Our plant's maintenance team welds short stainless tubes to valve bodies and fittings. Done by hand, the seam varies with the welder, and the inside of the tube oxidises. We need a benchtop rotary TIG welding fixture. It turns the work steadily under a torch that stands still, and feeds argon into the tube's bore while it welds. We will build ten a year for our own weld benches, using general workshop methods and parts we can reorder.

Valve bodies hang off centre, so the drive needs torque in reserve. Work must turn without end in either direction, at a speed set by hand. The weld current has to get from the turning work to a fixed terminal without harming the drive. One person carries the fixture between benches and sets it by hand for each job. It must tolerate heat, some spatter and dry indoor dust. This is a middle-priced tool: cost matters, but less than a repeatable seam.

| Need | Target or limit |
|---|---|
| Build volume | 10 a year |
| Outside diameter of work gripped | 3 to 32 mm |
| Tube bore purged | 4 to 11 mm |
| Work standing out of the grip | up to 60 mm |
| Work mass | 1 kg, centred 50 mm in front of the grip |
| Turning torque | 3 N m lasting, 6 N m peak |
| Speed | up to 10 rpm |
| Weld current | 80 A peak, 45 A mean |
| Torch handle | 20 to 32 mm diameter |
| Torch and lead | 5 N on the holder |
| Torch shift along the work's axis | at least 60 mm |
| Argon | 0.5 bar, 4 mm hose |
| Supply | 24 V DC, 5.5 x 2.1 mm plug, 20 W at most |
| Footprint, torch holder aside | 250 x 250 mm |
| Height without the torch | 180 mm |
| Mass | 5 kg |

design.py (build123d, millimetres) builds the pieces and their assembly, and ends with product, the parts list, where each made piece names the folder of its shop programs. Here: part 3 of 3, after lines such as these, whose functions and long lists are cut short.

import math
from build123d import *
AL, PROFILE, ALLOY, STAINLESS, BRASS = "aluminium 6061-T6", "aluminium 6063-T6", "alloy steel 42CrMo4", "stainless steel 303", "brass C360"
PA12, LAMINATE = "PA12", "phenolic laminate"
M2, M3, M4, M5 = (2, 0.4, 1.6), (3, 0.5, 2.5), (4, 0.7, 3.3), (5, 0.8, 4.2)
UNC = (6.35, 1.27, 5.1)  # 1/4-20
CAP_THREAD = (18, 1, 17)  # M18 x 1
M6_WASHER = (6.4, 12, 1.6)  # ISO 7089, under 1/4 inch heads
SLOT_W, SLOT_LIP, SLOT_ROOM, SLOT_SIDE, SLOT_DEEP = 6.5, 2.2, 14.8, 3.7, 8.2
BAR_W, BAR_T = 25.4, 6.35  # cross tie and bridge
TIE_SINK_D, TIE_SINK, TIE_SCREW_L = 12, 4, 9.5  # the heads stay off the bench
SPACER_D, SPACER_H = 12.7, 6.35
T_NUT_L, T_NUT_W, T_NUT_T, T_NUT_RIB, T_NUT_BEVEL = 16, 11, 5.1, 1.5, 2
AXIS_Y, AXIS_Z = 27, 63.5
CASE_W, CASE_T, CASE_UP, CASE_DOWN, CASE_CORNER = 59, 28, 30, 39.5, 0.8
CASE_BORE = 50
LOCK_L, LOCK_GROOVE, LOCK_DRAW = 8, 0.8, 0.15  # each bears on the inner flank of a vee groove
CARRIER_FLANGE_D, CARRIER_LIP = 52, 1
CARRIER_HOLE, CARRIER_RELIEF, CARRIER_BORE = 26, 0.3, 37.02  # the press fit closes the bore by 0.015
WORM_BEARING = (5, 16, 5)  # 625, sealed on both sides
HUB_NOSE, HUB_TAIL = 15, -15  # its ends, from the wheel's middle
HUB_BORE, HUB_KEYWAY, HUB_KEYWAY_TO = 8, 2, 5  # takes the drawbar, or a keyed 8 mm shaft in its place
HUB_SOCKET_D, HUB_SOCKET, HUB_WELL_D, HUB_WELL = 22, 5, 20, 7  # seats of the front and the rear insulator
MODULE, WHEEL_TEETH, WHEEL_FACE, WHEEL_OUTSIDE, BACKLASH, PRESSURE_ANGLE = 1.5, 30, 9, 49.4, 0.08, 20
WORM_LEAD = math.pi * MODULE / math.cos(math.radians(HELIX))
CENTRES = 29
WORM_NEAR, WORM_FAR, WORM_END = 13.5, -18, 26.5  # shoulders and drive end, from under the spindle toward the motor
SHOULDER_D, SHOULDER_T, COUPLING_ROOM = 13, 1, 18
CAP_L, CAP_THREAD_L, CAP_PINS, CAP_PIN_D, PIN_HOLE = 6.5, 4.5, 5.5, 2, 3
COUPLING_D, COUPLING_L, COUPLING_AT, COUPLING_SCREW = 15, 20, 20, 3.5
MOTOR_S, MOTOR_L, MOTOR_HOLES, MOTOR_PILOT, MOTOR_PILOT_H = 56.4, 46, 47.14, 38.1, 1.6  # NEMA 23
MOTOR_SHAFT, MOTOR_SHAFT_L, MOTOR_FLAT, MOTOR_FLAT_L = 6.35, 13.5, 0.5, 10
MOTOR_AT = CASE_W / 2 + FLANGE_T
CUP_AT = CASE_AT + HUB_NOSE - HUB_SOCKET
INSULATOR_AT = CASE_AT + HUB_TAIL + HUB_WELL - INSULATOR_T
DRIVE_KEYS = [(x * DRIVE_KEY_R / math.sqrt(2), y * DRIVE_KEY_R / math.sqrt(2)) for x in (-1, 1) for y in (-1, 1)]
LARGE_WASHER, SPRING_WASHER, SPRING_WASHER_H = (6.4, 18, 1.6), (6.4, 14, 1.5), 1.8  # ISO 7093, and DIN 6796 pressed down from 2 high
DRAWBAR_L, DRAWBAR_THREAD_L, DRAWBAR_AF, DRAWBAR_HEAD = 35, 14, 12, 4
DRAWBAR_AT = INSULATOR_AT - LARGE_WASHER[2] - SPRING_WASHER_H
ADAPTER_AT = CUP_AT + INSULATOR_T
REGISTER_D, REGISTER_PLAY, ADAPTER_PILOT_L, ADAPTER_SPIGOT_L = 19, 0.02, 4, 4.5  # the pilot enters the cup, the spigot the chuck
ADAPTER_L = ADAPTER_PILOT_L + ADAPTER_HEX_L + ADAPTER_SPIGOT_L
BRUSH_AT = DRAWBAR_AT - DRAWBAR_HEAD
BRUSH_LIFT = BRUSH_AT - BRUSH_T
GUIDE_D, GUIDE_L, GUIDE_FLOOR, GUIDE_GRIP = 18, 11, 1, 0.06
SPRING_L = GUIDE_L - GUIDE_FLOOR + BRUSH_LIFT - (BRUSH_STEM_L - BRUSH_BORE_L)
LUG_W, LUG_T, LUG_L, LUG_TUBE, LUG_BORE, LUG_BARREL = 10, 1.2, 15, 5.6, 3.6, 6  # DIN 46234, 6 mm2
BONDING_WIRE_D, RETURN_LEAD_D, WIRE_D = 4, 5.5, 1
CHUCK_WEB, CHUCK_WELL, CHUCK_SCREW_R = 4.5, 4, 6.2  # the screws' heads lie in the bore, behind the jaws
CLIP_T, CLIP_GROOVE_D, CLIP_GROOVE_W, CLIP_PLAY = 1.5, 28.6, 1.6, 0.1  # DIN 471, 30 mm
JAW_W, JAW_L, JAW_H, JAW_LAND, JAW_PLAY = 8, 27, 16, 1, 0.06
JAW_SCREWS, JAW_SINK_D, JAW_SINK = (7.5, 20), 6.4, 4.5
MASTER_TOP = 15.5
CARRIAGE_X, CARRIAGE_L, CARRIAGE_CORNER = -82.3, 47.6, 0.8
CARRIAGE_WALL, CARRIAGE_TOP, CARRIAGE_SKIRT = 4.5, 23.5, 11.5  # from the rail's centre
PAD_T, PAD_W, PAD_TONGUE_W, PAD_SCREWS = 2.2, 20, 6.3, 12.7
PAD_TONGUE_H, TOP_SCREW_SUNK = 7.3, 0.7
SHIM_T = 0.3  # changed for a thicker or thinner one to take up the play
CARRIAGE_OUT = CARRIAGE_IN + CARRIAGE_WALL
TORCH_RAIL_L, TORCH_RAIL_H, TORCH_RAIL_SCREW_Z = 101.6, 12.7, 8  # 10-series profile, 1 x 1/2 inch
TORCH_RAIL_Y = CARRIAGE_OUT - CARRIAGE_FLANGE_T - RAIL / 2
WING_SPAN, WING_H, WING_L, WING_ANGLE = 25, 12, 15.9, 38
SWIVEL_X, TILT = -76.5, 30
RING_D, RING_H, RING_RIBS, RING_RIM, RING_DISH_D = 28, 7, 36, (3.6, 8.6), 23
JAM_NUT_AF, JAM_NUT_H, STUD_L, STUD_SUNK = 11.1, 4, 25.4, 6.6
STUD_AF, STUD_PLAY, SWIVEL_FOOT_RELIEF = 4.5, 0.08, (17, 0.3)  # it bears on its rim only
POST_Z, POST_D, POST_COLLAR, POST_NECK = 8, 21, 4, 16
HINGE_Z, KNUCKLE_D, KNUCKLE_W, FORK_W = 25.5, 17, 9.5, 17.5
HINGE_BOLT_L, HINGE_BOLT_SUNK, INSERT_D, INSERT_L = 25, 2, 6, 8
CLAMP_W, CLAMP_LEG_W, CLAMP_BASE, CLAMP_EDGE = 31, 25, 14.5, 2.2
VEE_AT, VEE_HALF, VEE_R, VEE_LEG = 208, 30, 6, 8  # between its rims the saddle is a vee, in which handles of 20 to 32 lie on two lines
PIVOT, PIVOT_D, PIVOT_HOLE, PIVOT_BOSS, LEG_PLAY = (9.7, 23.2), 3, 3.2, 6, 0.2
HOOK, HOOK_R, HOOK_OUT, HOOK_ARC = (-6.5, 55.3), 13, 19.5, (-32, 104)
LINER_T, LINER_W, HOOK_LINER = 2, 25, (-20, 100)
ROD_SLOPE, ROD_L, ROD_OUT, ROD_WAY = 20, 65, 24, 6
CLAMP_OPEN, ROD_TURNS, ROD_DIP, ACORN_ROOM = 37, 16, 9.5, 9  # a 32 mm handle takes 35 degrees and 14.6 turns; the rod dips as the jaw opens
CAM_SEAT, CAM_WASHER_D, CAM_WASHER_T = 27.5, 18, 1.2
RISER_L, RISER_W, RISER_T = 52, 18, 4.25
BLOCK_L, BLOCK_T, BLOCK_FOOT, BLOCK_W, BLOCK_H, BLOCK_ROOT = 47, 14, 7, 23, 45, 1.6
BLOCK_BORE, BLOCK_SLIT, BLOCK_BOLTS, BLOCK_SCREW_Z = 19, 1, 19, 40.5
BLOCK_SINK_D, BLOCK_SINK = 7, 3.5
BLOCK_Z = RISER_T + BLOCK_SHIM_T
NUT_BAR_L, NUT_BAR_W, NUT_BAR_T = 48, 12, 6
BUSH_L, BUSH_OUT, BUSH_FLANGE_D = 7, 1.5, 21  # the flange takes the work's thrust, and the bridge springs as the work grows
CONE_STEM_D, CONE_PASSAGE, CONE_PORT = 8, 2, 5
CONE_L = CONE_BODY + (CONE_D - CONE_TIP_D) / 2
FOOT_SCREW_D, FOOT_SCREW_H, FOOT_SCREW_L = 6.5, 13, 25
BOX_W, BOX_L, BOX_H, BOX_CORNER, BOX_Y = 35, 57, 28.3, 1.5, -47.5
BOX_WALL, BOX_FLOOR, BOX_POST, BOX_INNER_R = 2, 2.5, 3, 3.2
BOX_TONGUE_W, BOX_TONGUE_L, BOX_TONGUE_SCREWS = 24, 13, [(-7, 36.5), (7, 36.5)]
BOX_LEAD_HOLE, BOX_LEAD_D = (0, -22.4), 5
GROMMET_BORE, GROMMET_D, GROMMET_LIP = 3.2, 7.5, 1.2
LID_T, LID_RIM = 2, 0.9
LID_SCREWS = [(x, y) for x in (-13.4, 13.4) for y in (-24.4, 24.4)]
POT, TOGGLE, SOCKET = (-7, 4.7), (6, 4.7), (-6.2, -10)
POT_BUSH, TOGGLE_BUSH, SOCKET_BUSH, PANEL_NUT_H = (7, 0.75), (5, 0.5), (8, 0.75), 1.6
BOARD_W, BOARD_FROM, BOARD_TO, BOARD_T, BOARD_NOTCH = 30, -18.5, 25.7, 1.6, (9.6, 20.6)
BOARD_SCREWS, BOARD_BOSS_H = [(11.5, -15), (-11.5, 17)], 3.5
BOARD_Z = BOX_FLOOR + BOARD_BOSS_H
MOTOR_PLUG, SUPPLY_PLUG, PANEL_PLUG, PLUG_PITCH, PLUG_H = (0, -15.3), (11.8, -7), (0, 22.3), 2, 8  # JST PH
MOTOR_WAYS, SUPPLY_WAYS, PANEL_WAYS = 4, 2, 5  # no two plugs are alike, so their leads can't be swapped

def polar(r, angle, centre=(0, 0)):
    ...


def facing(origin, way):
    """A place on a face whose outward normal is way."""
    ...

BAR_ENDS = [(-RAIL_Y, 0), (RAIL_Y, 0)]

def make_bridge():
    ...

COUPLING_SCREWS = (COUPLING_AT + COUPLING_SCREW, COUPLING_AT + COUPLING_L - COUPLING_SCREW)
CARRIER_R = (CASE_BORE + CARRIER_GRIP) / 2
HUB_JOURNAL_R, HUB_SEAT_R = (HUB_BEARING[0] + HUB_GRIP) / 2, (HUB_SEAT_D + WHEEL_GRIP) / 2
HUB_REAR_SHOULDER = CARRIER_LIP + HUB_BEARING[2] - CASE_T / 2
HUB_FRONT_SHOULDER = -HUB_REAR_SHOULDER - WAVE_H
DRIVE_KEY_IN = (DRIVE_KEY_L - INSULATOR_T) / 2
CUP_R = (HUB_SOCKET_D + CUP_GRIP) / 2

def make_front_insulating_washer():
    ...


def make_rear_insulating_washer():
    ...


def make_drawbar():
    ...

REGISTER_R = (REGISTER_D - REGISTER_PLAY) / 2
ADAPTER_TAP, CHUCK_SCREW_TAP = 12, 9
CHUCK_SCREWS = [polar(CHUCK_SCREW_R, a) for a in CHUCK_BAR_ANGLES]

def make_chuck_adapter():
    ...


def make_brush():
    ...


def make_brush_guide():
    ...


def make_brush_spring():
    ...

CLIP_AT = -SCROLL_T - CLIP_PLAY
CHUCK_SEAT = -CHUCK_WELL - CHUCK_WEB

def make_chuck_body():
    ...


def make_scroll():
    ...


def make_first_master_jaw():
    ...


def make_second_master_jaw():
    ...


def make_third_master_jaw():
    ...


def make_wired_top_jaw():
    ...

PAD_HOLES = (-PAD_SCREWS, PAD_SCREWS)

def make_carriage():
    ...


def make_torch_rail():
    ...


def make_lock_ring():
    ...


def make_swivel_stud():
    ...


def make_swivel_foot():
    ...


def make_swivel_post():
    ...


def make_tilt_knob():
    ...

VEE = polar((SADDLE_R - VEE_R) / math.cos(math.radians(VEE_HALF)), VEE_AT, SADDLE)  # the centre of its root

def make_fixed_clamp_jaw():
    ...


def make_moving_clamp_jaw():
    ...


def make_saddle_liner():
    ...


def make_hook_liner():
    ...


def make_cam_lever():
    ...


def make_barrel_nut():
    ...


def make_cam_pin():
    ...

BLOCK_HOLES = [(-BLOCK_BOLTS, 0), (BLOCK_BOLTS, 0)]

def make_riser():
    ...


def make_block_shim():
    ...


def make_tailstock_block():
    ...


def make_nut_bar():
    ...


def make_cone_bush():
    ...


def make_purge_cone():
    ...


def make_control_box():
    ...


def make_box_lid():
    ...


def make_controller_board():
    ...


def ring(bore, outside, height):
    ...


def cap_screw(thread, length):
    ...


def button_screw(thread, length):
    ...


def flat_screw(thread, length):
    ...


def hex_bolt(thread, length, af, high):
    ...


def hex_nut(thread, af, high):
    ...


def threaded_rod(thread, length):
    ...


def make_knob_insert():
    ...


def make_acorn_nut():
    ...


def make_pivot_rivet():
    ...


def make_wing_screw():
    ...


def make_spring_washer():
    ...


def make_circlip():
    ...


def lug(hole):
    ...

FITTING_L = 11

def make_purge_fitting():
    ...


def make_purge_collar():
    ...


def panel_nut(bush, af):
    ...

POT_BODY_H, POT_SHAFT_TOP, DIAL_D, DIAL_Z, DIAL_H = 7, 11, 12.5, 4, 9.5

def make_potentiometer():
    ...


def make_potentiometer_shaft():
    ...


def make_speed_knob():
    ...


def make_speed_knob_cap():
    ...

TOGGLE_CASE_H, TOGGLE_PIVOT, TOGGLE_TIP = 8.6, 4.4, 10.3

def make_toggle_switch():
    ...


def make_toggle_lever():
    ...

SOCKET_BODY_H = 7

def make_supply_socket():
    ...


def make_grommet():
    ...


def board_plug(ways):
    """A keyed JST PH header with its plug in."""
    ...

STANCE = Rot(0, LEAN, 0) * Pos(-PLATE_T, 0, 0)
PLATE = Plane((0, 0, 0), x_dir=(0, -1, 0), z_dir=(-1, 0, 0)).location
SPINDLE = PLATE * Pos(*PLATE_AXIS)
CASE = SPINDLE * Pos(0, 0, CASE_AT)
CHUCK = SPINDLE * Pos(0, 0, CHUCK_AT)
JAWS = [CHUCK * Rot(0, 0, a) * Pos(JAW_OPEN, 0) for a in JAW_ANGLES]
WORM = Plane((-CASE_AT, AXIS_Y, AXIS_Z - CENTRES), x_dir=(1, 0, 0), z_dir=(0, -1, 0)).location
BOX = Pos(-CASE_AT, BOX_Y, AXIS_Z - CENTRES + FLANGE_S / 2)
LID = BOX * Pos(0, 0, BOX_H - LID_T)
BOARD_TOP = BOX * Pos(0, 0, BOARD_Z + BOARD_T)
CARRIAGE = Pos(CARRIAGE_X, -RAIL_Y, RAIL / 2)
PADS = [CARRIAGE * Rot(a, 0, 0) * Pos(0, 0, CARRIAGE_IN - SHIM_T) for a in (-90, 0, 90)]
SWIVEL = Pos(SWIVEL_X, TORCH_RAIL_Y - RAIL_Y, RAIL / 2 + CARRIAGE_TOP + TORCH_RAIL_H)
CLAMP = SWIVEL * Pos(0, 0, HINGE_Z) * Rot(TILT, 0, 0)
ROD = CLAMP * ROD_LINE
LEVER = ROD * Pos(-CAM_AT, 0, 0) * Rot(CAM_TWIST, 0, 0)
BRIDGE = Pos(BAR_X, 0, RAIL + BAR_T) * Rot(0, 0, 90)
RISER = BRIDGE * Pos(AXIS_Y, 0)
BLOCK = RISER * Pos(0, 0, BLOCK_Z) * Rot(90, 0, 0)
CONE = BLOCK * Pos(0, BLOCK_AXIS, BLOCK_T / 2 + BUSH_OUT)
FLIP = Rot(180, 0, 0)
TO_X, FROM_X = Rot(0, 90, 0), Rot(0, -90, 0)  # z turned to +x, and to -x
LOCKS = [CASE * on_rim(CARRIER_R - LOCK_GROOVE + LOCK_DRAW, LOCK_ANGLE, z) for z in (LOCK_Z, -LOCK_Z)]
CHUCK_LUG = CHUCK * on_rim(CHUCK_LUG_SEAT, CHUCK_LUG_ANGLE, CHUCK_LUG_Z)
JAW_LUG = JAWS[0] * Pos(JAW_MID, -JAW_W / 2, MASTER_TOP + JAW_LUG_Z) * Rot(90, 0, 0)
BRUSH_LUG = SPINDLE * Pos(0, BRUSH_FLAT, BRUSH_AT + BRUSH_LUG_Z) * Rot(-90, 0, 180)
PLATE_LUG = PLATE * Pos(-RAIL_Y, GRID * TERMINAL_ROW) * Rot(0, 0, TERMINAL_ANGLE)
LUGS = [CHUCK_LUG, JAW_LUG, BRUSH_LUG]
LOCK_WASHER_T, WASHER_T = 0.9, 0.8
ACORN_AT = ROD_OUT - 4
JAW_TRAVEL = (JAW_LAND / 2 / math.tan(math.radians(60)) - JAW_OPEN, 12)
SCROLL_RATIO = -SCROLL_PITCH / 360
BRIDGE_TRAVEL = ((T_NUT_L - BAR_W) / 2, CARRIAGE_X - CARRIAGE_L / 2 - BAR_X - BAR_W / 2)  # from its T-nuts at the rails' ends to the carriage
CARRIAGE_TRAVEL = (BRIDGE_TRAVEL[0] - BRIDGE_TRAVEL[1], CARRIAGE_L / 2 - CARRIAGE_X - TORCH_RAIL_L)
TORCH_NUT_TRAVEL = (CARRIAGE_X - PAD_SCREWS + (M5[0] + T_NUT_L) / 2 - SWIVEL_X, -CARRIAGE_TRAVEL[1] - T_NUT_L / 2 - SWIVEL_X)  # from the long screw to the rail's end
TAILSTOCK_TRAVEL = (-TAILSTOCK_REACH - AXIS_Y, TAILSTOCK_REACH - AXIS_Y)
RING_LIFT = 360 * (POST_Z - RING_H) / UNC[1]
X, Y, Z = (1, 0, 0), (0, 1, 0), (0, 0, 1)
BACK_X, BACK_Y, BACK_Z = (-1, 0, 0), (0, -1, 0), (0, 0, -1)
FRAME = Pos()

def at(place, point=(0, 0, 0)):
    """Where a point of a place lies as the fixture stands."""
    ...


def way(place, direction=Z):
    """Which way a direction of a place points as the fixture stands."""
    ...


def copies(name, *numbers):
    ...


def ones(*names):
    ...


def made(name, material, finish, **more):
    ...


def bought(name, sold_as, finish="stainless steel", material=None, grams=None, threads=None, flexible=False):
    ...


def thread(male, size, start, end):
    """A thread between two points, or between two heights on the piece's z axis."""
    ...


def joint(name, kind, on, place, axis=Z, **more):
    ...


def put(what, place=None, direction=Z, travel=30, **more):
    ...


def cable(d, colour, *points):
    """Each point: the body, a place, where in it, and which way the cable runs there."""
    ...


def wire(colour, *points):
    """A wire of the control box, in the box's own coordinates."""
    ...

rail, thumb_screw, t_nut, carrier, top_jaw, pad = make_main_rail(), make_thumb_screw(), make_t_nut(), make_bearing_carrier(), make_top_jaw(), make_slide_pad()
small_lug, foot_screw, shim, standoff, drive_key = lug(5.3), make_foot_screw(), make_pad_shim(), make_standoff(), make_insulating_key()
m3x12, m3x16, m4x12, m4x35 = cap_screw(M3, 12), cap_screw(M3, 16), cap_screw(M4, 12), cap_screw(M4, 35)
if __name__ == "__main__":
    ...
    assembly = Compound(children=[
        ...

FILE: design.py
        SPINDLE * Pos(0, 0, CUP_AT) * make_front_insulating_washer(),  # Front insulating washer-1
        SPINDLE * Pos(0, 0, INSULATOR_AT) * make_rear_insulating_washer(),  # Rear insulating washer-1
        SPINDLE * Pos(0, 0, DRAWBAR_AT + SPRING_WASHER_H) * ring(*LARGE_WASHER),  # Drawbar washer-1
        SPINDLE * Pos(0, 0, DRAWBAR_AT) * make_spring_washer(),  # Spring washer-1
        *[SPINDLE * Pos(*p, CUP_AT - DRIVE_KEY_IN) * drive_key for p in DRIVE_KEYS],  # Insulating key
        SPINDLE * Pos(0, 0, ADAPTER_AT) * make_chuck_adapter(),  # Chuck adapter-1
        SPINDLE * Pos(0, 0, DRAWBAR_AT) * make_drawbar(),  # Drawbar-1
        SPINDLE * make_brush_guide(),  # Brush guide-1
        SPINDLE * Pos(0, 0, GUIDE_FLOOR - GUIDE_L) * make_brush_spring(),  # Brush spring-1
        SPINDLE * Pos(0, 0, BRUSH_AT) * make_brush(),  # Brush-1
        *[place * small_lug for place in LUGS],  # Lug
        *[place * Pos(0, 0, LUG_T) * button_screw(M5, 8) for place in LUGS],  # Lug screw
        PLATE_LUG * lug(6.5),  # Terminal lug-1
        PLATE_LUG * Pos(0, 0, LUG_T) * button_screw(UNC, 12.7),  # Terminal screw-1
        CHUCK * make_chuck_body(),  # Chuck body-1
        *[CHUCK * Pos(*p, -CHUCK_WELL) * m4x12 for p in CHUCK_SCREWS],  # Chuck screw
        CHUCK * make_scroll(),  # Scroll-1
        CHUCK * Pos(0, 0, CLIP_AT - CLIP_T) * make_circlip(),  # Circlip-1
        JAWS[0] * make_first_master_jaw(),  # First master jaw-1
        JAWS[1] * make_second_master_jaw(),  # Second master jaw-1
        JAWS[2] * make_third_master_jaw(),  # Third master jaw-1
        JAWS[0] * Pos(0, 0, MASTER_TOP) * make_wired_top_jaw(),  # Wired top jaw-1
        *[place * Pos(0, 0, MASTER_TOP) * top_jaw for place in JAWS[1:]],  # Top jaw
        *[place * Pos(x, 0, MASTER_TOP + JAW_H - JAW_SINK) * m3x16 for place in JAWS for x in JAW_SCREWS],  # Jaw screw
        CARRIAGE * make_carriage(),  # Carriage-1
        *[place * pad for place in PADS],  # Slide pad
        *[place * shim for place in PADS],  # Pad shim
        *[place * Pos(x, 0, SHIM_T + CARRIAGE_WALL) * flat_screw(M4, 14) for place in PADS[::2] for x in PAD_HOLES],  # Side pad screw
        *[CARRIAGE * Pos(x, 0, CARRIAGE_TOP - TOP_SCREW_SUNK) * flat_screw(M4, 16) for x in PAD_HOLES],  # Top pad screw
        PADS[0] * Pos(0, 0, -PAD_T - SLOT_LIP) * t_nut,  # T-nut-3
        PADS[0] * Pos(0, 0, SHIM_T + CARRIAGE_WALL) * ring(*M6_WASHER),  # Brake washer-1
        PADS[0] * Pos(0, 0, SHIM_T + CARRIAGE_WALL + M6_WASHER[2]) * Rot(0, 0, -WING_ANGLE) * make_wing_screw(),  # Wing screw-1
        CARRIAGE * Pos(-CARRIAGE_L / 2, TORCH_RAIL_Y, CARRIAGE_TOP) * Plane.YZ.location * make_torch_rail(),  # Torch rail-1
        CARRIAGE * facing((-PAD_SCREWS, CARRIAGE_OUT, CARRIAGE_TOP + TORCH_RAIL_SCREW_Z), (0, 1, 0)) * button_screw(M5, 16),  # Long torch rail screw-1
        CARRIAGE * facing((PAD_SCREWS, CARRIAGE_OUT, CARRIAGE_TOP + TORCH_RAIL_SCREW_Z), (0, 1, 0)) * button_screw(M5, 12),  # Short torch rail screw-1
        SWIVEL * Pos(0, 0, -SLOT_LIP) * t_nut,  # T-nut-4
        SWIVEL * Pos(0, 0, STUD_L - STUD_SUNK) * make_swivel_stud(),  # Swivel stud-1
        SWIVEL * make_swivel_foot(),  # Swivel foot-1
        SWIVEL * make_lock_ring(),  # Lock ring-1
        SWIVEL * Pos(0, 0, RING_H - JAM_NUT_H) * hex_nut(UNC, JAM_NUT_AF, JAM_NUT_H),  # Ring nut-1
        SWIVEL * Pos(0, 0, POST_Z) * make_swivel_post(),  # Swivel post-1
        CLAMP * make_fixed_clamp_jaw(),  # Fixed clamp jaw-1
        CLAMP * Plane.YZ.offset(FORK_W / 2 - HINGE_BOLT_SUNK).location * hex_bolt(M5, HINGE_BOLT_L, 8, 3.5),  # Hinge bolt-1
        CLAMP * Pos(-FORK_W / 2, 0) * FROM_X * make_tilt_knob(),  # Tilt knob-1
        CLAMP * Pos(-FORK_W / 2, 0) * TO_X * make_knob_insert(),  # Knob insert-1
        CLAMP * make_moving_clamp_jaw(),  # Moving clamp jaw-1
        CLAMP * facing((PIVOT[0], CLAMP_W / 2, PIVOT[1]), (0, 1, 0)) * make_pivot_rivet(),  # Pivot rivet-1
        CLAMP * Plane.XZ.location * Pos(*VEE) * Rot(0, 0, VEE_AT - VEE_HALF) * make_saddle_liner(),  # Saddle liner-1
        CLAMP * Plane.XZ.location * Pos(*HOOK) * Rot(0, 0, HOOK_LINER[0]) * make_hook_liner(),  # Hook liner-1
        ROD * Rot(90, 0, 0) * make_barrel_nut(),  # Barrel nut-1
        ROD * Pos(ROD_OUT, 0) * TO_X * threaded_rod(M4, ROD_L),  # Draw rod-1
        ROD * Pos(ACORN_AT, 0) * TO_X * make_acorn_nut(),  # Acorn nut-1
        ROD * Pos(-CAM_SEAT, 0) * FROM_X * ring(4.3, CAM_WASHER_D, CAM_WASHER_T),  # Cam washer-1
        LEVER * Rot(90, 0, 0) * make_cam_pin(),  # Cam pin-1
        LEVER * make_cam_lever(),  # Cam lever-1
        BRIDGE * make_bridge(),  # Bridge-1
        *[BRIDGE * Pos(*p, -BAR_T - SLOT_LIP) * Rot(0, 0, 90) * t_nut for p in BAR_ENDS],  # T-nut
        *[BRIDGE * Pos(*p) * ring(6.6, SPACER_D, SPACER_H) for p in BAR_ENDS],  # Nylon spacer
        *[BRIDGE * Pos(*p, SPACER_H) * thumb_screw for p in BAR_ENDS],  # Thumb screw
        RISER * make_riser(),  # Riser-1
        RISER * Pos(0, 0, -BAR_T - NUT_BAR_T) * make_nut_bar(),  # Nut bar-1
        RISER * Pos(0, 0, RISER_T) * make_block_shim(),  # Block shim-1
        BLOCK * make_tailstock_block(),  # Tailstock block-1
        *[RISER * Pos(*p, BLOCK_Z + BLOCK_FOOT) * ring(4.3, 9, WASHER_T) for p in BLOCK_HOLES],  # Foot washer
        *[RISER * Pos(*p, BLOCK_Z + BLOCK_FOOT + WASHER_T) * foot_screw for p in BLOCK_HOLES],  # Foot screw
        BLOCK * facing((BLOCK_SINK - BLOCK_W / 2, BLOCK_SCREW_Z, 0), (-1, 0, 0)) * m3x16,  # Block screw-1
        CONE * make_cone_bush(),  # Cone bush-1
        CONE * make_purge_cone(),  # Purge cone-1
        CONE * Pos(0, 0, -BUSH_L) * FLIP * make_purge_fitting(),  # Purge fitting-1
        CONE * Pos(0, 0, -BUSH_L - FITTING_L) * FLIP * make_purge_collar(),  # Purge collar-1
        BOX * make_control_box(),  # Control box-1
        BOX * Pos(*BOX_LEAD_HOLE) * make_grommet(),  # Grommet-1
        *[BOX * Pos(*p, BOX_FLOOR) * button_screw(M3, 8) for p in BOX_TONGUE_SCREWS],  # Box screw
        BOX * Pos(0, 0, BOARD_Z) * make_controller_board(),  # Controller board-1
        *[BOARD_TOP * Pos(*p) * cap_screw(M2, 6) for p in BOARD_SCREWS],  # Board screw
        BOARD_TOP * Pos(*MOTOR_PLUG) * board_plug(MOTOR_WAYS),  # Motor plug-1
        BOARD_TOP * Pos(*SUPPLY_PLUG) * Rot(0, 0, 90) * board_plug(SUPPLY_WAYS),  # Supply plug-1
        BOARD_TOP * Pos(*PANEL_PLUG) * board_plug(PANEL_WAYS),  # Panel plug-1
        LID * make_box_lid(),  # Box lid-1
        *[LID * Pos(*p, LID_T) * flat_screw(M2, 6) for p in LID_SCREWS],  # Lid screw
        LID * Pos(*POT) * make_potentiometer(),  # Potentiometer-1
        LID * Pos(*POT) * make_potentiometer_shaft(),  # Potentiometer shaft-1
        LID * Pos(*POT, LID_T) * panel_nut(POT_BUSH, 10),  # Potentiometer nut-1
        LID * Pos(*POT, DIAL_Z) * make_speed_knob(),  # Speed knob-1
        LID * Pos(*POT, DIAL_Z + DIAL_H) * make_speed_knob_cap(),  # Speed knob cap-1
        LID * Pos(*TOGGLE) * make_toggle_switch(),  # Toggle switch-1
        LID * Pos(*TOGGLE, TOGGLE_PIVOT) * make_toggle_lever(),  # Toggle lever-1
        LID * Pos(*TOGGLE, LID_T) * panel_nut(TOGGLE_BUSH, 7),  # Toggle nut-1
        LID * Pos(*SOCKET) * make_supply_socket(),  # Supply socket-1
        LID * Pos(*SOCKET, LID_T) * panel_nut(SOCKET_BUSH, 9.5),  # Socket nut-1
    ])
    assembly.location = STANCE

    RED, BLACK, ZINC = "#9c1a26 anodised aluminium", "#17181a anodised aluminium", "zinc steel"
    STEPPER = "NEMA 23 stepper motor, 56 x 46, two phases, 5 V 1.4 A, 0.55 N m, D shaft 6.35 x 13.5"
    POTENTIOMETER, SWITCH = "potentiometer 10k linear 0.1 W, M7 bush, 6 mm D shaft", "sub-miniature toggle switch DPDT on-off-on, 28 V 3 A"
    DIAL, FITTING = "control knob 12.5 mm for a 6 mm D shaft, aluminium cap", "miniature push-in gas fitting M5 for 4 mm tube, 9 across flats"
    MOUTH = (LUG_L, 0, LUG_TUBE / 2)
    UNDER_LID, PLUG_TOP = BOX_H - LID_T, BOARD_Z + BOARD_T + PLUG_H
    POT_TAGS = [(POT[0] + x, POT[1] + 9.5, UNDER_LID - 3) for x in (-2.5, 0, 2.5)]
    SOCKET_TAGS = [(SOCKET[0] + x, SOCKET[1], UNDER_LID - SOCKET_BODY_H - 2) for x in (-2.5, 2.5)]
    POWER_TAGS, REVERSE_TAGS = ([(TOGGLE[0] + x, TOGGLE[1] + y, UNDER_LID - TOGGLE_CASE_H - 2) for y in (-2.5, 0, 2.5)] for x in (-2.4, 2.4))
    MOTOR_PINS, PANEL_PINS = ([(x + PLUG_PITCH * (k - (ways - 1) / 2), y, PLUG_TOP) for k in range(ways)] for (x, y), ways in ((MOTOR_PLUG, MOTOR_WAYS), (PANEL_PLUG, PANEL_WAYS)))
    SUPPLY_PINS = [(SUPPLY_PLUG[0], SUPPLY_PLUG[1] + y * PLUG_PITCH / 2, PLUG_TOP) for y in (1, -1)]
    MOTOR_END = AXIS_Y - MOTOR_AT - MOTOR_L - BOX_Y
    product = {
        "name": "Benchtop rotary TIG welding fixture",
        "yearly": 10,
        "pieces": {
            **made("End plate", AL, "aluminium"),
            **made("Main rail", PROFILE, "aluminium"),
            **made("Cross tie", AL, "aluminium"),
            **made("Bridge", AL, "aluminium"),
            **made("Thumb screw", STAINLESS, "stainless steel"),
            **made("Standoff", STAINLESS, "stainless steel"),
            **made("Gearbox housing", AL, RED, threads=[thread(False, CAP_THREAD, (-CASE_W / 2, -CENTRES, 0), (CAP_THREAD_L + 0.5 - CASE_W / 2, -CENTRES, 0))]),
            **made("Motor flange", AL, RED),
            **made("Bearing carrier", "steel C45", "blackened steel"),
            **made("Worm cap", AL, BLACK, threads=[thread(True, CAP_THREAD, -CAP_L, CAP_THREAD_L - CAP_L)]),
            **made("Output hub", "steel C45", "steel"),
            **made("Worm shaft", ALLOY, "ground steel"),
            **made("Insulating sleeve", LAMINATE, "brown plastic"),
            **made("Front insulating washer", LAMINATE, "brown plastic"),
            **made("Rear insulating washer", LAMINATE, "brown plastic"),
            **made("Insulating key", LAMINATE, "brown plastic"),
            **made("Chuck adapter", STAINLESS, "stainless steel", threads=[thread(False, UNC, 0, ADAPTER_TAP)]),
            **made("Drawbar", "phosphor bronze", "bronze", threads=[thread(True, UNC, DRAWBAR_L, DRAWBAR_L - DRAWBAR_THREAD_L)]),
            **made("Brush", "copper", "copper"),
            **made("Brush guide", LAMINATE, "brown plastic"),
            **made("Brush spring", "spring steel", "steel"),
            **made("Chuck body", ALLOY, "steel"),
            **made("Scroll", ALLOY, "steel"),
            **made("First master jaw", ALLOY, "steel"),
            **made("Second master jaw", ALLOY, "steel"),
            **made("Third master jaw", ALLOY, "steel"),

            **made("Top jaw", BRASS, "brass"),
            **made("Wired top jaw", BRASS, "brass"),
            **made("Carriage", AL, BLACK),
            **made("Slide pad", "HDPE", "white plastic"),
            **made("Pad shim", "stainless steel 304", "stainless steel"),
            **made("Torch rail", PROFILE, "aluminium"),
            **made("Swivel stud", STAINLESS, "stainless steel", threads=[thread(True, UNC, 0, -STUD_L)]),
            **made("Swivel foot", "steel C45", "blackened steel"),
            **made("Lock ring", PA12, "black plastic"),
            **made("Swivel post", PA12, "black plastic"),
            **made("Tilt knob", PA12, "black plastic"),
            **made("Fixed clamp jaw", PA12, "black plastic"),
            **made("Moving clamp jaw", PA12, "black plastic"),
            **made("Cam lever", PA12, "black plastic"),
            **made("Saddle liner", "rubber", "black rubber"),
            **made("Hook liner", "rubber", "black rubber"),
            **made("Barrel nut", STAINLESS, "stainless steel"),
            **made("Cam pin", STAINLESS, "stainless steel"),
            **made("Riser", AL, "aluminium"),
            **made("Block shim", "stainless steel 304", "stainless steel"),
            **made("Tailstock block", AL, "aluminium"),
            **made("Nut bar", "mild steel S235", ZINC),
            **made("Cone bush", "PTFE", "white plastic"),
            **made("Purge cone", "copper", "copper"),
            **made("Control box", AL, "#4a7896 paint"),
            **made("Box lid", "aluminium 5052-H32", "aluminium"),
            **made("Controller board", "FR4", "green plastic"),
            **bought("Rail screw", "button head socket screw 1/4-20 x 1 in", material="stainless steel", grams=7.5, threads=[thread(True, UNC, 0, -25.4)]),
            **bought("Terminal screw", "button head socket screw 1/4-20 x 1/2 in", material="stainless steel", grams=4.5, threads=[thread(True, UNC, 0, -12.7)]),
            **bought("Tie screw", "button head socket screw 1/4-20 x 3/8 in", material="stainless steel", grams=3.8, threads=[thread(True, UNC, 0, -TIE_SCREW_L)]),
            **bought("T-nut", "slide-in T-slot nut 1/4-20 for 10-series profile", ZINC, "mild steel", 6, [thread(False, UNC, 0, -T_NUT_T)]),
            **bought("Standoff screw", "ISO4762 M4x12, thread lock"),
            **bought("Lock washer", "spring lock washer M4, DIN 127 B, 4.1 x 7.6 x 0.9", material="stainless steel", grams=0.2),
            **bought("Gearbox screw", "ISO4762 M4x35"),
            **bought("Carrier set screw", "cone point set screw ISO 4027 M3 x 8, thread lock", "blackened steel", "steel", 0.3, [thread(True, M3, M3[0] / 2, M3[0] / 8 + LOCK_L)]),
            **bought("Hub bearing inner ring", "BEARING 6805", "steel"),
            **bought("Hub bearing outer ring", "BEARING 6805", "steel"),
            **bought("Worm bearing inner ring", "BEARING 625", "steel"),
            **bought("Worm bearing outer ring", "BEARING 625", "steel"),
            **bought("Wave spring", "wave spring washer for a 37 mm bearing bore, 36.6 x 32 x 0.5, 1.9 high when free, 120 N at 1.2", "steel", "spring steel", 1, flexible=True),
            **bought("Worm", "worm, module 1.5, one start, right hand, case-hardened and ground, bore 5 with a pin hole", "ground steel", "case-hardening steel 16MnCr5", 18.5),
            **bought("Worm wheel", "throated worm wheel, module 1.5, 30 teeth, matched to its worm, bore 27 H7 with a keyway", "bronze", "phosphor bronze", 85),
            **bought("Worm pin", "slotted spring pin ISO 8752 1.5 x 8, heavy duty, 1.58 kN", "blackened steel", "spring steel", 0.07, flexible=True),
            **bought("Wheel key", "parallel key DIN6885 A 3 x 3 x 8, steel C45", "steel", "steel C45", 0.5),
            **bought("Coupling", "beam coupling 15 x 20, bores 5 and 6.35, relieved under the beams, 0.8 N m", "aluminium", "aluminium", 7,
                     [thread(False, M3, (0, -COUPLING_D / 2, z - COUPLING_AT), (0, -bore / 2, z - COUPLING_AT)) for z, bore in zip(COUPLING_SCREWS, (WORM_BEARING[0], MOTOR_SHAFT))]),
            **bought("Coupling set screw", "ISO4026 M3x4, thread lock", "blackened steel"),
            **bought("Flange screw", "ISO4762 M3x12, thread lock"),
            **bought("Motor front cap", STEPPER, "aluminium", "die-cast aluminium", 65),
            **bought("Motor stator", STEPPER, "black paint", "laminated steel", 340),
            **bought("Motor rear cap", STEPPER, "aluminium", "die-cast aluminium", 55),
            **bought("Motor rotor", STEPPER, "ground steel", "steel", 140),
            **bought("Motor screw", "ISO4762 M4x12, thread lock"),
            **bought("Drawbar washer", "large or penny washer ISO7093 M6, 18 x 1.6, zinc steel", ZINC, "mild steel", 2.8),
            **bought("Spring washer", "conical spring washer DIN 6796 M6, 6.4 x 14 x 1.5, 2 high when free, 3.5 kN at 1.8", "blackened steel", "spring steel", 1.4),
            **bought("Chuck screw", "ISO4762 M4x12, class 12.9, thread lock", "blackened steel"),
            **bought("Lug", "crimp lug DIN 46234 5-6, for 6 mm2", "tin", "tinned copper", 1.8),
            **bought("Terminal lug", "crimp lug DIN 46234 6-6, for 6 mm2", "tin", "tinned copper", 1.9),
            **bought("Lug screw", "ISO7380 M5x8"),
            **bought("Circlip", "shaft circlip DIN 471 30 x 1.5, groove 28.6 x 1.6", "blackened steel", "spring steel", 3.2),
            **bought("Jaw screw", "ISO4762 M3x16"),
            **bought("Side pad screw", "ISO10642 M4x14"),
            **bought("Top pad screw", "ISO10642 M4x16"),
            **bought("Brake washer", "ISO7089 M6"),
            **bought("Wing screw", "wing screw 1/4-20 x 5/8 in", material="stainless steel", grams=9, threads=[thread(True, UNC, 0, -WING_L)]),
            **bought("Long torch rail screw", "ISO7380 M5x16"),
            **bought("Short torch rail screw", "ISO7380 M5x12"),
            **bought("Ring nut", "thin hexagon nut 1/4-20", material="stainless steel", grams=2.3, threads=[thread(False, UNC, 0, JAM_NUT_H)]),
            **bought("Hinge bolt", "ISO4017 M5x25"),
            **bought("Knob insert", "INSERT M5x8", "brass"),
            **bought("Pivot rivet", "RIVET 3x31", ZINC),
            **bought("Draw rod", "ROD M4x65"),
            **bought("Acorn nut", "DIN1587 M4"),
            **bought("Cam washer", "fender washer M4, 4.3 x 18 x 1.2", material="stainless steel", grams=2.3),
            **bought("Nylon spacer", "nylon spacer 1/4 in, 6.6 x 12.7 x 6.35", "white plastic", "PA6", 0.7),
            **bought("Foot washer", "ISO7089 M4"),
            **bought("Foot screw", "slotted knurled thumb screw M4 x 25", material="stainless steel", grams=5.5, threads=[thread(True, M4, 0, -FOOT_SCREW_L)]),
            **bought("Block screw", "ISO4762 M3x16"),
            **bought("Purge fitting", FITTING, "nickel", "brass", 3.5, [thread(True, M5, 0, -4)]),
            **bought("Purge collar", FITTING, "black plastic", "acetal (POM)", 0.1),
            **bought("Grommet", "cable grommet for a 5 mm hole in a 2.5 mm wall, bore 3.2", "black rubber", "rubber", 0.15),
            **bought("Box screw", "ISO7380 M3x8"),
            **bought("Board screw", "ISO4762 M2x6"),
            **bought("Lid screw", "ISO10642 M2x6"),
            **bought("Motor plug", "JST PH header with plug, 4 ways, 2 A", "white plastic", "PA6", 0.4),
            **bought("Supply plug", "JST PH header with plug, 2 ways, 2 A", "white plastic", "PA6", 0.25),
            **bought("Panel plug", "JST PH header with plug, 5 ways, 2 A", "white plastic", "PA6", 0.5),
            **bought("Potentiometer", POTENTIOMETER, ZINC, "zinc", 3, [thread(True, POT_BUSH, 0, DIAL_Z - 0.2)]),
            **bought("Potentiometer shaft", POTENTIOMETER, "aluminium", "aluminium", 0.8),
            **bought("Potentiometer nut", "panel nut M7 x 0.75", "nickel", "brass", 0.6, [thread(False, POT_BUSH, 0, PANEL_NUT_H)]),
            **bought("Speed knob", DIAL, "black plastic", "ABS", 1),
            **bought("Speed knob cap", DIAL, "aluminium", "aluminium", 0.2),
            **bought("Toggle switch", SWITCH, "nickel", "PA6 and brass", 2.5, [thread(True, TOGGLE_BUSH, 0, 5.6)]),
            **bought("Toggle lever", SWITCH, "chrome", "brass", 0.3),
            **bought("Toggle nut", "panel nut M5 x 0.5", "nickel", "brass", 0.3, [thread(False, TOGGLE_BUSH, 0, PANEL_NUT_H)]),
            **bought("Supply socket", "DC panel socket 5.5 x 2.1, M8 x 0.75, 24 V 3 A", "nickel", "brass", 4, [thread(True, SOCKET_BUSH, 0, 5.3)]),
            **bought("Socket nut", "panel nut M8 x 0.75", "nickel", "brass", 0.4, [thread(False, SOCKET_BUSH, 0, PANEL_NUT_H)]),
        },
        "bodies": {
            "frame": ["End plate-1"],
            "spindle": [*ones("Output hub", "Wheel key", "Worm wheel", "Insulating sleeve", "Chuck adapter", "Drawbar", "Chuck body", "Circlip", "Lug", "Lug screw"),
                        *copies("Hub bearing inner ring", 1, 2), *ones("Front insulating washer", "Rear insulating washer", "Drawbar washer", "Spring washer"),
                        *copies("Insulating key", 1, 2, 3, 4), *copies("Chuck screw", 1, 2, 3)],
            "worm": [*ones("Worm shaft", "Worm", "Worm pin", "Coupling", "Motor rotor"), *copies("Worm bearing inner ring", 1, 2), *copies("Coupling set screw", 1, 2)],
            "scroll": ["Scroll-1"],
            "first jaw": [*ones("First master jaw", "Wired top jaw"), *copies("Jaw screw", 1, 2), "Lug-2", "Lug screw-2"],
            "second jaw": ["Second master jaw-1", "Top jaw-1", *copies("Jaw screw", 3, 4)],
            "third jaw": ["Third master jaw-1", "Top jaw-2", *copies("Jaw screw", 5, 6)],
            "brush": ["Brush-1", "Lug-3", "Lug screw-3"],
            "carriage": [*ones("Carriage", "Brake washer", "Wing screw", "Torch rail", "Long torch rail screw", "Short torch rail screw"), *copies("Slide pad", 1, 2, 3),
                         *copies("Side pad screw", 1, 2, 3, 4), *copies("Top pad screw", 1, 2), *copies("Pad shim", 1, 2, 3), "T-nut-3"],
            "torch nut": ["T-nut-4"],
            "swivel": ones("Swivel stud", "Swivel post"),
            "swivel foot": ["Swivel foot-1"],
            "lock ring": ones("Lock ring", "Ring nut"),
            "tilt": ones("Fixed clamp jaw", "Hinge bolt", "Tilt knob", "Knob insert", "Pivot rivet", "Saddle liner", "Cam washer"),
            "clamp jaw": ones("Moving clamp jaw", "Hook liner"),
            "barrel nut": ["Barrel nut-1"],
            "draw rod": ones("Draw rod", "Acorn nut", "Cam pin"),
            "cam lever": ["Cam lever-1"],
            "bridge": ["Bridge-1", *copies("T-nut", 5, 6), *copies("Nylon spacer", 1, 2), *copies("Thumb screw", 1, 2)],
            "tailstock": [*ones("Riser", "Block shim", "Nut bar", "Tailstock block", "Block screw", "Cone bush", "Purge cone", "Purge fitting", "Purge collar"),
                          *copies("Foot washer", 1, 2), *copies("Foot screw", 1, 2)],
            "speed knob": ones("Potentiometer shaft", "Speed knob", "Speed knob cap"),
            "toggle": ["Toggle lever-1"],
        },
        "joins": [
            ["Worm wheel-1", "Output hub-1", "press"],
            *[[f"Hub bearing inner ring-{n}", "Output hub-1", "press"] for n in (1, 2)],
            *[[f"Worm bearing inner ring-{n}", "Worm shaft-1", "press"] for n in (1, 2)],
            ["Worm-1", "Worm shaft-1", "press"],
            ["Worm pin-1", "Worm shaft-1", "press"],
            *[[f"Bearing carrier-{n}", "Gearbox housing-1", "press"] for n in (1, 2)],
            ["Front insulating washer-1", "Output hub-1", "press"],
            ["Brush guide-1", "End plate-1", "press"],
            ["Circlip-1", "Chuck body-1", "snap"],
            ["Knob insert-1", "Tilt knob-1", "press"],  # melted in with a hot iron
            ["Draw rod-1", "Cam pin-1", "glue"],  # thread lock: the lever turns the rod
            ["Acorn nut-1", "Draw rod-1", "glue"],  # thread lock
            ["Worm cap-1", "Gearbox housing-1", "glue"],  # thread lock, once the worm's end play is set
            ["Swivel stud-1", "Swivel post-1", "glue"],
            ["Ring nut-1", "Lock ring-1", "glue"],
            ["Saddle liner-1", "Fixed clamp jaw-1", "glue"],
            ["Hook liner-1", "Moving clamp jaw-1", "glue"],
            ["Cone bush-1", "Tailstock block-1", "clamp"],
            ["Purge cone-1", "Cone bush-1", "press"],
            ["Speed knob-1", "Potentiometer shaft-1", "press"],
            *[[plug, "Controller board-1", "solder"] for plug in ones("Motor plug", "Supply plug", "Panel plug")],  # only the headers are soldered, their plugs pull out
        ],
        "joints": [
            joint("spindle", "hinge", "frame", CASE),
            joint("worm", "hinge", "frame", WORM),
            joint("scroll", "hinge", "spindle", CHUCK, range=[end / SCROLL_RATIO for end in JAW_TRAVEL[::-1]], holds_by=["Scroll-1", "First master jaw-1"]),
            *[joint(f"{number} jaw", "slide", "spindle", place, X, range=list(JAW_TRAVEL), comes_out=True) for number, place in zip(("first", "second", "third"), JAWS)],
            joint("brush", "slide", "frame", SPINDLE, BACK_Z, range=[0, BRUSH_LIFT]),
            joint("carriage", "slide", "frame", CARRIAGE, X, range=list(CARRIAGE_TRAVEL), after={"bridge": BRIDGE_TRAVEL[0]}, holds_by=["T-nut-3", "Main rail-1"]),
            joint("torch nut", "slide", "carriage", SWIVEL, X, range=list(TORCH_NUT_TRAVEL), after={"lock ring": 200, "carriage": -50}, comes_out=True, holds_by=["T-nut-4", "Torch rail-1"]),
            # One turn sets the swivel any way round; it has no stop, and three more turns to the left screw it out of its T-nut
            joint("swivel", "screw", "torch nut", SWIVEL, pitch=UNC[1], range=[-180, 180], after={"lock ring": 200, "carriage": -50, "tilt": -TILT}, holds_by=["Swivel foot-1", "Torch rail-1"]),
            joint("swivel foot", "slide", "swivel", SWIVEL, range=[-UNC[1] / 2, UNC[1] / 2]),
            joint("lock ring", "screw", "swivel", SWIVEL, pitch=UNC[1], range=[0, RING_LIFT]),
            joint("tilt", "hinge", "swivel", CLAMP, X, range=[-126, 62], after={"carriage": -50}, holds_by=["Fixed clamp jaw-1", "Swivel post-1"]),
            joint("clamp jaw", "hinge", "tilt", CLAMP * Pos(PIVOT[0], 0, PIVOT[1]), Y, range=[0, CLAMP_OPEN], after={"cam lever": 100, "draw rod": -ROD_TURNS * 360}, holds_by=["Cam lever-1", "Cam washer-1"]),
            joint("barrel nut", "hinge", "clamp jaw", ROD, Y),
            joint("draw rod", "screw", "barrel nut", ROD, X, pitch=M4[1], range=[-ROD_TURNS * 360, 0], after={"cam lever": 100}),
            joint("cam lever", "hinge", "draw rod", LEVER, Y, range=[0, 216], holds_by=["Cam lever-1", "Cam washer-1"]),
            joint("bridge", "slide", "frame", BRIDGE, BACK_Y, range=list(BRIDGE_TRAVEL), comes_out=True, holds_by=["Bridge-1", "Main rail-1"]),
            joint("tailstock", "slide", "bridge", RISER, X, range=list(TAILSTOCK_TRAVEL), holds_by=["Riser-1", "Bridge-1"]),
            joint("speed knob", "hinge", "frame", LID * Pos(*POT), range=[-150, 150], holds_by=ones("Potentiometer shaft", "Potentiometer")),
            joint("toggle", "hinge", "frame", LID * Pos(*TOGGLE, TOGGLE_PIVOT), X, range=[-12, 12], holds_by=ones("Toggle lever", "Toggle switch")),
        ],
        "stops": [
            {"joint": "carriage", "at": CARRIAGE_TRAVEL[0], "between": ["Carriage-1", "Bridge-1"]},
            {"joint": "carriage", "at": CARRIAGE_TRAVEL[1], "between": ["Torch rail-1", "End plate-1"]},
            {"joint": "torch nut", "at": TORCH_NUT_TRAVEL[0], "between": ["T-nut-4", "Long torch rail screw-1"]},
            {"joint": "bridge", "at": BRIDGE_TRAVEL[1], "between": ["Bridge-1", "Carriage-1"]},
            {"joint": "tailstock", "at": TAILSTOCK_TRAVEL[0], "between": ["Nut bar-1", "Main rail-1"]},
            {"joint": "tailstock", "at": TAILSTOCK_TRAVEL[1], "between": ["Nut bar-1", "Main rail-2"]},
            {"joint": "brush", "at": 0, "between": ["Brush-1", "Drawbar-1"]},
            {"joint": "brush", "at": BRUSH_LIFT, "between": ["Brush-1", "Brush guide-1"]},
        ],
        "followers": [{"joint": "swivel foot", "between": ["Swivel foot-1", "Torch rail-1"], "toward": -1}],
        "loops": [{"between": ["draw rod", "tilt"], "type": "slot", "at": at(ROD, (-CAM_SEAT - CAM_WASHER_T / 2, 0, 0)), "axis": way(ROD, Y), "along": way(ROD, X)}],
        "couples": [
            {"follows": "worm", "drive": "spindle", "ratio": -WHEEL_TEETH, "between": ["Worm-1", "Worm wheel-1"]},
            *[{"follows": f"{number} jaw", "drive": "scroll", "ratio": SCROLL_RATIO, "between": [f"{number.title()} master jaw-1", "Scroll-1"]} for number in ("first", "second", "third")],
        ],
        "drives": [{"joint": "spindle", "by": ["Motor stator-1", "Motor rotor-1"], "rated": 3, "peak": 6, "speed": 60, "brake": False}],
        "tools": [{"on": "Wired top jaw-1", "at": at(CHUCK, (0, 0, MASTER_TOP + JAW_H)), "payload_kg": 1}],
        "springs": [{"copy": "Brush spring-1", "from": ["frame", at(SPINDLE, (0, 0, GUIDE_FLOOR - GUIDE_L))], "to": ["brush", at(SPINDLE, (0, 0, GUIDE_FLOOR - GUIDE_L + SPRING_L))]}],
        # Rails: 24 V, 2 A from an outside class II supply (no earth that weld current could leave by), through the socket, one pole of the toggle (its middle position cuts the drive), the supply plug
        # and the board's fuse; 5 V, 30 mA from the board's regulator, for its controller and the potentiometer.
        # Motor: two phases of 1.4 A from the board's DRV8825, through the motor plug and four leads. It has no brake and no encoder.
        # Inputs, through the panel plug: the potentiometer (5 V, wiper, ground) sets the speed, the toggle's other pole (signal, ground) the direction.
        # The lid's wires lie in loops, so that the lid stands open on its edge while its plugs are pulled. The motor's contacts pass the grommet singly.
        # Weld return, 80 A peak and 45 A mean from the welder: wired jaw, bonding wire, chuck body, adapter, drawbar, brush, return lead, end plate.
        # The bonding wire's loop follows the jaw's whole stroke, and turns clear of the far rail.
        "cables": [
            cable(BONDING_WIRE_D, "black", ("spindle", CHUCK_LUG, MOUTH, X), ("spindle", SPINDLE, (37, 34, 80), (1, -1, 0.25)),
                  ("spindle", SPINDLE, (51, 7, 87), (0, -1, 0.3)), ("first jaw", JAW_LUG, MOUTH, BACK_X)),
            cable(RETURN_LEAD_D, "black", ("brush", BRUSH_LUG, MOUTH, X), ("frame", PLATE, (-64, 76.5, 5), (-1, -0.15, -0.05)), ("frame", PLATE_LUG, MOUTH, BACK_X)),
            *[wire(colour, ((x, MOTOR_END, y - MOTOR_END - 3), BACK_Y), ((x, y, -3), Z), ((x, y, BOX_FLOOR + GROMMET_LIP), Z), ((pin[0], BOX_LEAD_HOLE[1], PLUG_TOP), Z),
                   ((pin[0], (BOX_LEAD_HOLE[1] + pin[1]) / 2, PLUG_TOP + (pin[1] - BOX_LEAD_HOLE[1]) / 2), Y), (pin, BACK_Z))
              for colour, pin, (x, y) in zip(("black", "green", "red", "blue"), MOTOR_PINS, [polar(0.8, angle, BOX_LEAD_HOLE) for angle in (225, 135, 45, 315)])],
            wire("red", (SOCKET_TAGS[1], Y), ((-3.2, -1, 15.7), (0.2, 1, 0)), (POWER_TAGS[1], X)),
            cable(0.6, "red", ("frame", BOX, POWER_TAGS[0], BACK_Z), ("frame", BOX, (POWER_TAGS[1][0], TOGGLE[1], 12.7), Y), ("frame", BOX, POWER_TAGS[2], Z)),
            wire("red", (POWER_TAGS[0], BACK_Y), ((4, -4, 18.5), (0, -1, 0.8)), ((4, -12, 23.5), BACK_Y), ((8, -16, 24), X), ((SUPPLY_PLUG[0], -11, 23.5), (0, 1, -0.2)),
                 ((*SUPPLY_PINS[0][:2], 18.5), BACK_Z), (SUPPLY_PINS[0], BACK_Z)),
            wire("black", (SOCKET_TAGS[0], BACK_X), ((-13.8, -14, 18.5), (0, -1, 0.5)), ((-10, -19.3, 23), (1, -0.7, 0.4)), ((-1, -24.5, 24.5), X), ((7.5, -20.5, 21.5), (1, 0.7, -0.3)),
                 ((13.5, -14.5, 20), (0.1, 1, 0)), (SUPPLY_PINS[1], BACK_Z)),
            *[wire(colour, (tag, Y), ((tag[0], 17.2, 20.3), BACK_Z), ((tag[0], (17.2 + y) / 2, 16.8), Y), ((tag[0], y, 21), Z), ((tag[0] + 4, y, 25.2), X), ((6.2, y, 25.2), X),
                   ((9.5, y, 22), BACK_Z), ((6.2, y, 18.8), BACK_X), (pin, BACK_Z))
              for colour, tag, pin, y in zip(("red", "yellow", "black"), POT_TAGS, PANEL_PINS, (25.6, 24.5, 23.4))],
            wire("white", (REVERSE_TAGS[1], X), ((12.8, 1.5, 17.5), (0.3, -1, 0.5)), ((13.5, -1, 22), (0, 0.1, 1)), ((13.3, 3, 25), Y), ((11, 12, 24), (-0.6, 1, -0.2)),
                 ((2.6, 19, 19.3), (-0.3, 1, -0.3)), (PANEL_PINS[3], BACK_Z)),
            wire("black", (REVERSE_TAGS[2], X), ((13.9, 3.5, 15.7), BACK_Y), ((14.7, -2.5, 21), Z), ((14.7, 3, 25.3), Y), ((12.6, 12.6, 24), (-0.6, 1, -0.2)),
                 ((4.6, 19, 19.3), (-0.3, 1, -0.3)), (PANEL_PINS[4], BACK_Z)),
        ],
        "order": [
            {"group": "worm shaft", "steps": [
                put("Worm shaft-1"),
                put("Worm-1", WORM, BACK_Z, 35),
                put("Worm pin-1", WORM, Y, 10),
                put(["Worm bearing inner ring-2", "Worm bearing outer ring-2"], WORM, BACK_Z, 10)]},
            {"group": "output shaft", "steps": [
                put("Output hub-1"),
                put("Wheel key-1", CASE, X, 10),
                put("Worm wheel-1", CASE, Z, 25),
                put(["Hub bearing inner ring-1", "Hub bearing outer ring-1"], CASE, Z, 12),
                put(["Hub bearing inner ring-2", "Hub bearing outer ring-2"], CASE, BACK_Z, 12),
                put(copies("Insulating key", 1, 2, 3, 4), CASE, Z, 12),
                put("Front insulating washer-1", CASE, Z, 10)]},
            {"group": "gearbox", "steps": [
                put("Gearbox housing-1"),
                put(["Worm bearing inner ring-1", "Worm bearing outer ring-1"], WORM, BACK_Z, 52),
                put("Bearing carrier-2", CASE, BACK_Z, 12),
                put("@output shaft", CASE, Z, 32),
                put("Wave spring-1", CASE, Z, 10),
                put("Bearing carrier-1", CASE, Z, 14),
                put(copies("Carrier set screw", 1, 2), LOCKS[0], Z, 16),
                put("@worm shaft", WORM, BACK_Z, 60, lead=WORM_LEAD, at=at(WORM)),
                put("Worm cap-1", WORM, BACK_Z, 10),
                put("Coupling-1", WORM, Z, 15),
                put("Coupling set screw-1", WORM, BACK_Y, 12),
                put("Motor flange-1", WORM, Z, 20),
                put(copies("Flange screw", 1, 2, 3, 4), WORM, Z, 28),
                put(ones("Motor front cap", "Motor stator", "Motor rear cap", "Motor rotor"), WORM, Z, 25),
                put(copies("Motor screw", 1, 2, 3, 4), WORM, Z, 58),
                put("Coupling set screw-2", WORM, BACK_Y, 30),
                put("Insulating sleeve-1", CASE, Z, 30),
                put("Chuck adapter-1", CASE, Z, 10),
                put("Rear insulating washer-1", CASE, BACK_Z, 10),
                put("Drawbar washer-1", CASE, BACK_Z, 10),
                put("Spring washer-1", CASE, BACK_Z, 10),
                put("Drawbar-1", CASE, BACK_Z, 40),
                put(copies("Standoff", 1, 2, 3, 4), CASE, BACK_Z, 10),
                put(copies("Lock washer", 1, 2, 3, 4), CASE, Z, 10),
                put(copies("Gearbox screw", 1, 2, 3, 4), CASE, Z, 40)]},
            {"group": "brush", "steps": [put("Brush-1"), put("Lug-3", BRUSH_LUG, Z, 10), put("Lug screw-3", BRUSH_LUG, Z, 15)]},
            {"group": "chuck", "steps": [
                put("Chuck body-1"),
                *[put(f"{number} master jaw-1", place, X, 40) for number, place in zip(("First", "Second", "Third"), JAWS)],
                put("Scroll-1", CHUCK, BACK_Z, 20),
                put("Circlip-1", CHUCK, BACK_Z, 10),
                put(["Wired top jaw-1", *copies("Top jaw", 1, 2)], CHUCK, Z, 10),
                put(copies("Jaw screw", *range(1, 7)), CHUCK, Z, 25),
                *[put(f"{name}-{n}", LUGS[n - 1], Z, 15) for n in (1, 2) for name in ("Lug", "Lug screw")]]},
            {"group": "lid", "steps": [
                put("Box lid-1"),
                put(ones("Potentiometer", "Potentiometer shaft"), LID, BACK_Z, 15),
                put(ones("Toggle switch", "Toggle lever"), LID, BACK_Z, 15),
                put("Supply socket-1", LID, BACK_Z, 10),
                put(ones("Potentiometer nut", "Toggle nut", "Socket nut"), LID, Z, 15),
                put(ones("Speed knob", "Speed knob cap"), LID, Z, 12)]},
            {"group": "board", "steps": [put("Controller board-1"), put(ones("Motor plug", "Supply plug", "Panel plug"), BOX, Z, 10)]},
            {"group": "carriage", "steps": [
                put("Carriage-1"),
                *[put(f"{name}-{n}", CARRIAGE, BACK_X, 55) for n in (1, 2, 3) for name in ("Pad shim", "Slide pad")],
                put(copies("Side pad screw", 1, 2), PADS[0], Z, 18),
                put(copies("Side pad screw", 3, 4), PADS[2], Z, 18),
                put(copies("Top pad screw", 1, 2), PADS[1], Z, 35),
                put("T-nut-3", PADS[0], BACK_Z, 8, path=[[8 * v for v in way(PADS[0], BACK_Z)], [40 * v for v in way(FRAME, BACK_Z)]]),
                put("Brake washer-1", PADS[0], Z, 10),
                put("Wing screw-1", PADS[0], Z, 20),
                put("Torch rail-1", CARRIAGE, Z, 20),
                put("T-nut-4", CARRIAGE, BACK_X, 45),
                put(ones("Long torch rail screw", "Short torch rail screw"), CARRIAGE, Y, 20)]},
            {"group": "lock ring", "steps": [put("Lock ring-1"), put("Ring nut-1", SWIVEL, Z, 10)]},
            {"group": "swivel", "steps": [put("Swivel post-1"), put("Swivel stud-1", SWIVEL, BACK_Z, 15), put("@lock ring", SWIVEL, BACK_Z, 20), put("Swivel foot-1", SWIVEL, BACK_Z, 12)]},
            {"group": "tilt knob", "steps": [put("Tilt knob-1"), put("Knob insert-1", CLAMP, X, 12)]},
            {"group": "hook", "steps": [put("Moving clamp jaw-1"), put("Hook liner-1", CLAMP, Y, 35), put("Barrel nut-1", CLAMP, Y, 30)]},
            {"group": "lever", "steps": [put("Cam lever-1"), put("Cam pin-1", LEVER, Y, 22)]},
            {"group": "torch clamp", "steps": [
                put("Fixed clamp jaw-1"),
                put("Saddle liner-1", CLAMP * Rot(0, -VEE_AT, 0), BACK_X, 35),
                put("@hook", CLAMP, X, 45),
                put("Pivot rivet-1", CLAMP, Y, 38),
                put("Draw rod-1", ROD, X, 70),
                put("Acorn nut-1", ROD, X, 10),
                put("Cam washer-1", ROD, BACK_X, 20),
                put("@lever", ROD, BACK_X, 20)]},
            {"group": "tailstock", "steps": [
                put("Cone bush-1"),
                put("Purge cone-1", CONE, Z, 12),
                put(ones("Purge fitting", "Purge collar"), CONE, BACK_Z, 10)]},
            {"group": "bridge", "steps": [
                put("Bridge-1"),
                put("Riser-1", RISER, Z, 10),
                put("Block shim-1", RISER, Z, 10),
                put("Tailstock block-1", RISER, Z, 10),
                put("Nut bar-1", RISER, BACK_Z, 10),
                put(copies("Foot washer", 1, 2), RISER, Z, 45),
                put(copies("Foot screw", 1, 2), RISER, Z, 65),
                put("@tailstock", CONE, Z, 30),
                put("Block screw-1", BLOCK, BACK_X, 25)]},
            put("End plate-1"),
            put("Brush guide-1", PLATE, Z, 30),
            put("Brush spring-1", PLATE, Z, 30),
            put("@brush", PLATE, Z, 30),
            put("Terminal lug-1", PLATE, Z, 10),
            put("Terminal screw-1", PLATE, Z, 20),
            put("@gearbox", PLATE, Z, 20),
            put(copies("Standoff screw", 1, 2, 3, 4), PLATE, BACK_Z, 25),
            put("@chuck", PLATE, Z, 20),
            put(copies("Chuck screw", 1, 2, 3), PLATE, Z, 50),
            put("Control box-1", BOX, Z, 45),
            put("Grommet-1", BOX, Z, 32),
            put(copies("Box screw", 1, 2), BOX, Z, 45),
            put("@board", BOX, Z, 35),
            put(copies("Board screw", 1, 2), BOX, Z, 35),
            put("@lid", BOX, Z, 25),
            put(copies("Lid screw", 1, 2, 3, 4), BOX, Z, 25),
            put(copies("Main rail", 1, 2), PLATE, Z, 20),
            put(copies("Rail screw", 1, 2), PLATE, BACK_Z, 30),
            put("@carriage", PLATE, Z, 205),
            put(copies("T-nut", 1, 2, 5, 6), PLATE, Z, 25),
            put("Cross tie-1", FRAME, BACK_Z, 10),
            put(copies("Tie screw", 1, 2), FRAME, BACK_Z, 18),
            put("@swivel", SWIVEL, Z, 15),
            put("@torch clamp", CLAMP, Z, 25),
            put("Hinge bolt-1", CLAMP, X, 30),
            put("@tilt knob", CLAMP, BACK_X, 15),
            put("@bridge", FRAME, Z, 20),
            put(copies("Nylon spacer", 1, 2), FRAME, Z, 10),
            put(copies("Thumb screw", 1, 2), FRAME, Z, 25),
        ],
        "show": [
            {"move": {"scroll": 160, "tailstock": -30, "cam lever": 100}, "seconds": 0.8},
            {"move": {"carriage": -45, "tailstock": 0, "cam lever": 0, "lock ring": 120}, "seconds": 0.8},
            {"move": {"tilt": -64, "swivel": 12, "bridge": 22}, "seconds": 0.8},
            {"move": {"lock ring": 0, "toggle": 12, "speed knob": -60}, "seconds": 0.3},
            {"move": {"spindle": 380}, "seconds": 3, "steady": True},
            {"move": {"toggle": 0, "tilt": 0, "bridge": 0}, "seconds": 0.8},
        ],
        "carries": [{"on": ["Wired top jaw-1", "Top jaw-1", "Top jaw-2"], "newtons": 10}],
        "tolerances": {
            "Gearbox housing": {"general": "ISO 2768-mK", "datums": [[0, CASE_UP - 1, -CASE_T / 2], [0, CASE_BORE / 2, 0]], "features": [
                {"at": [0, CASE_BORE / 2, 0], "size": "H7"},
                {"at": [WORM_NEAR + 2, -CENTRES - WORM_BEARING[1] / 2, 0], "size": "H7", "position": 0.05},
                {"at": [CASE_W / 2 - 1, -CENTRES, COUPLING_ROOM / 2], "size": "H8", "position": 0.1}]},
            "Bearing carrier": {"general": "ISO 2768-mK", "datums": [[0, -CARRIER_R - 0.5, -CARRIER_LIP], [0, -CARRIER_R, -2]], "features": [
                {"at": [0, -CARRIER_R, -2], "size": "js6"},
                {"at": [CARRIER_BORE / 2, 0, -4], "size": "js6", "position": 0.03}]},
            "Output hub": {"general": "ISO 2768-mK", "datums": [[0, HUB_BORE, HUB_NOSE - HUB_SOCKET], [0, HUB_JOURNAL_R, HUB_FRONT_SHOULDER + 3]], "features": [
                *[{"at": [0, HUB_JOURNAL_R, z], "size": "js6"} for z in (HUB_FRONT_SHOULDER + 3, HUB_REAR_SHOULDER - 3)],
                {"at": [0, HUB_SEAT_R, 0], "size": "js6"},
                {"at": [0, HUB_SOCKET_D / 2, HUB_NOSE - 2], "size": "H7", "position": 0.02}]},
            "Front insulating washer": {"general": "ISO 2768-mK", "datums": [[0, HUB_BORE, 0], [0, CUP_R, 3]], "features": [
                {"at": [0, CUP_R, 3], "size": "js7"},
                {"at": [0, REGISTER_D / 2, 3], "size": "H7", "position": 0.02}]},
            "Chuck adapter": {"general": "ISO 2768-mK", "datums": [[0, HUB_BORE, 0], [0, REGISTER_R, 2]], "features": [
                {"at": [0, REGISTER_R, 2], "size": "js6"},
                {"at": [0, REGISTER_R, ADAPTER_L - 2], "size": "js6", "position": 0.02}]},
            "Chuck body": {"general": "ISO 2768-mK", "datums": [[0, 0, CHUCK_SEAT], [0, REGISTER_D / 2, CHUCK_SEAT - 2]], "features": [
                {"at": [0, REGISTER_D / 2, CHUCK_SEAT - 2], "size": "H7"}]},
            "Swivel stud": {"general": "ISO 2768-mK", "datums": [[-STUD_AF / 2, 0, -STUD_L / 2]], "features": [
                {"at": [STUD_AF / 2, 0, -STUD_L / 2], "place": 0.03}]},
        },
        "spec": {
            "grams": 4500,
            "volts": 24,
            "watts": 20,
            "loads": [{"joint": "spindle", "newton_metres": 3},
                      {"on": "Wired top jaw-1", "newtons": 10, "way": [0, 0, -1], "at": at(CHUCK, (0, 0, MASTER_TOP + JAW_H + 50))},  # the work
                      {"on": "Fixed clamp jaw-1", "newtons": 5, "way": [0, 0, -1], "at": at(CLAMP, (HOOK[0], 0, HOOK[1]))}],  # the torch and its lead
            "flows": [{"of": "argon", "bar": 0.5, "in": at(CONE, (0, 0, 2 - BUSH_L - FITTING_L)), "out": at(CONE, (0, 0, CONE_L - 1)), "bore": CONE_PASSAGE}],
        },
    }
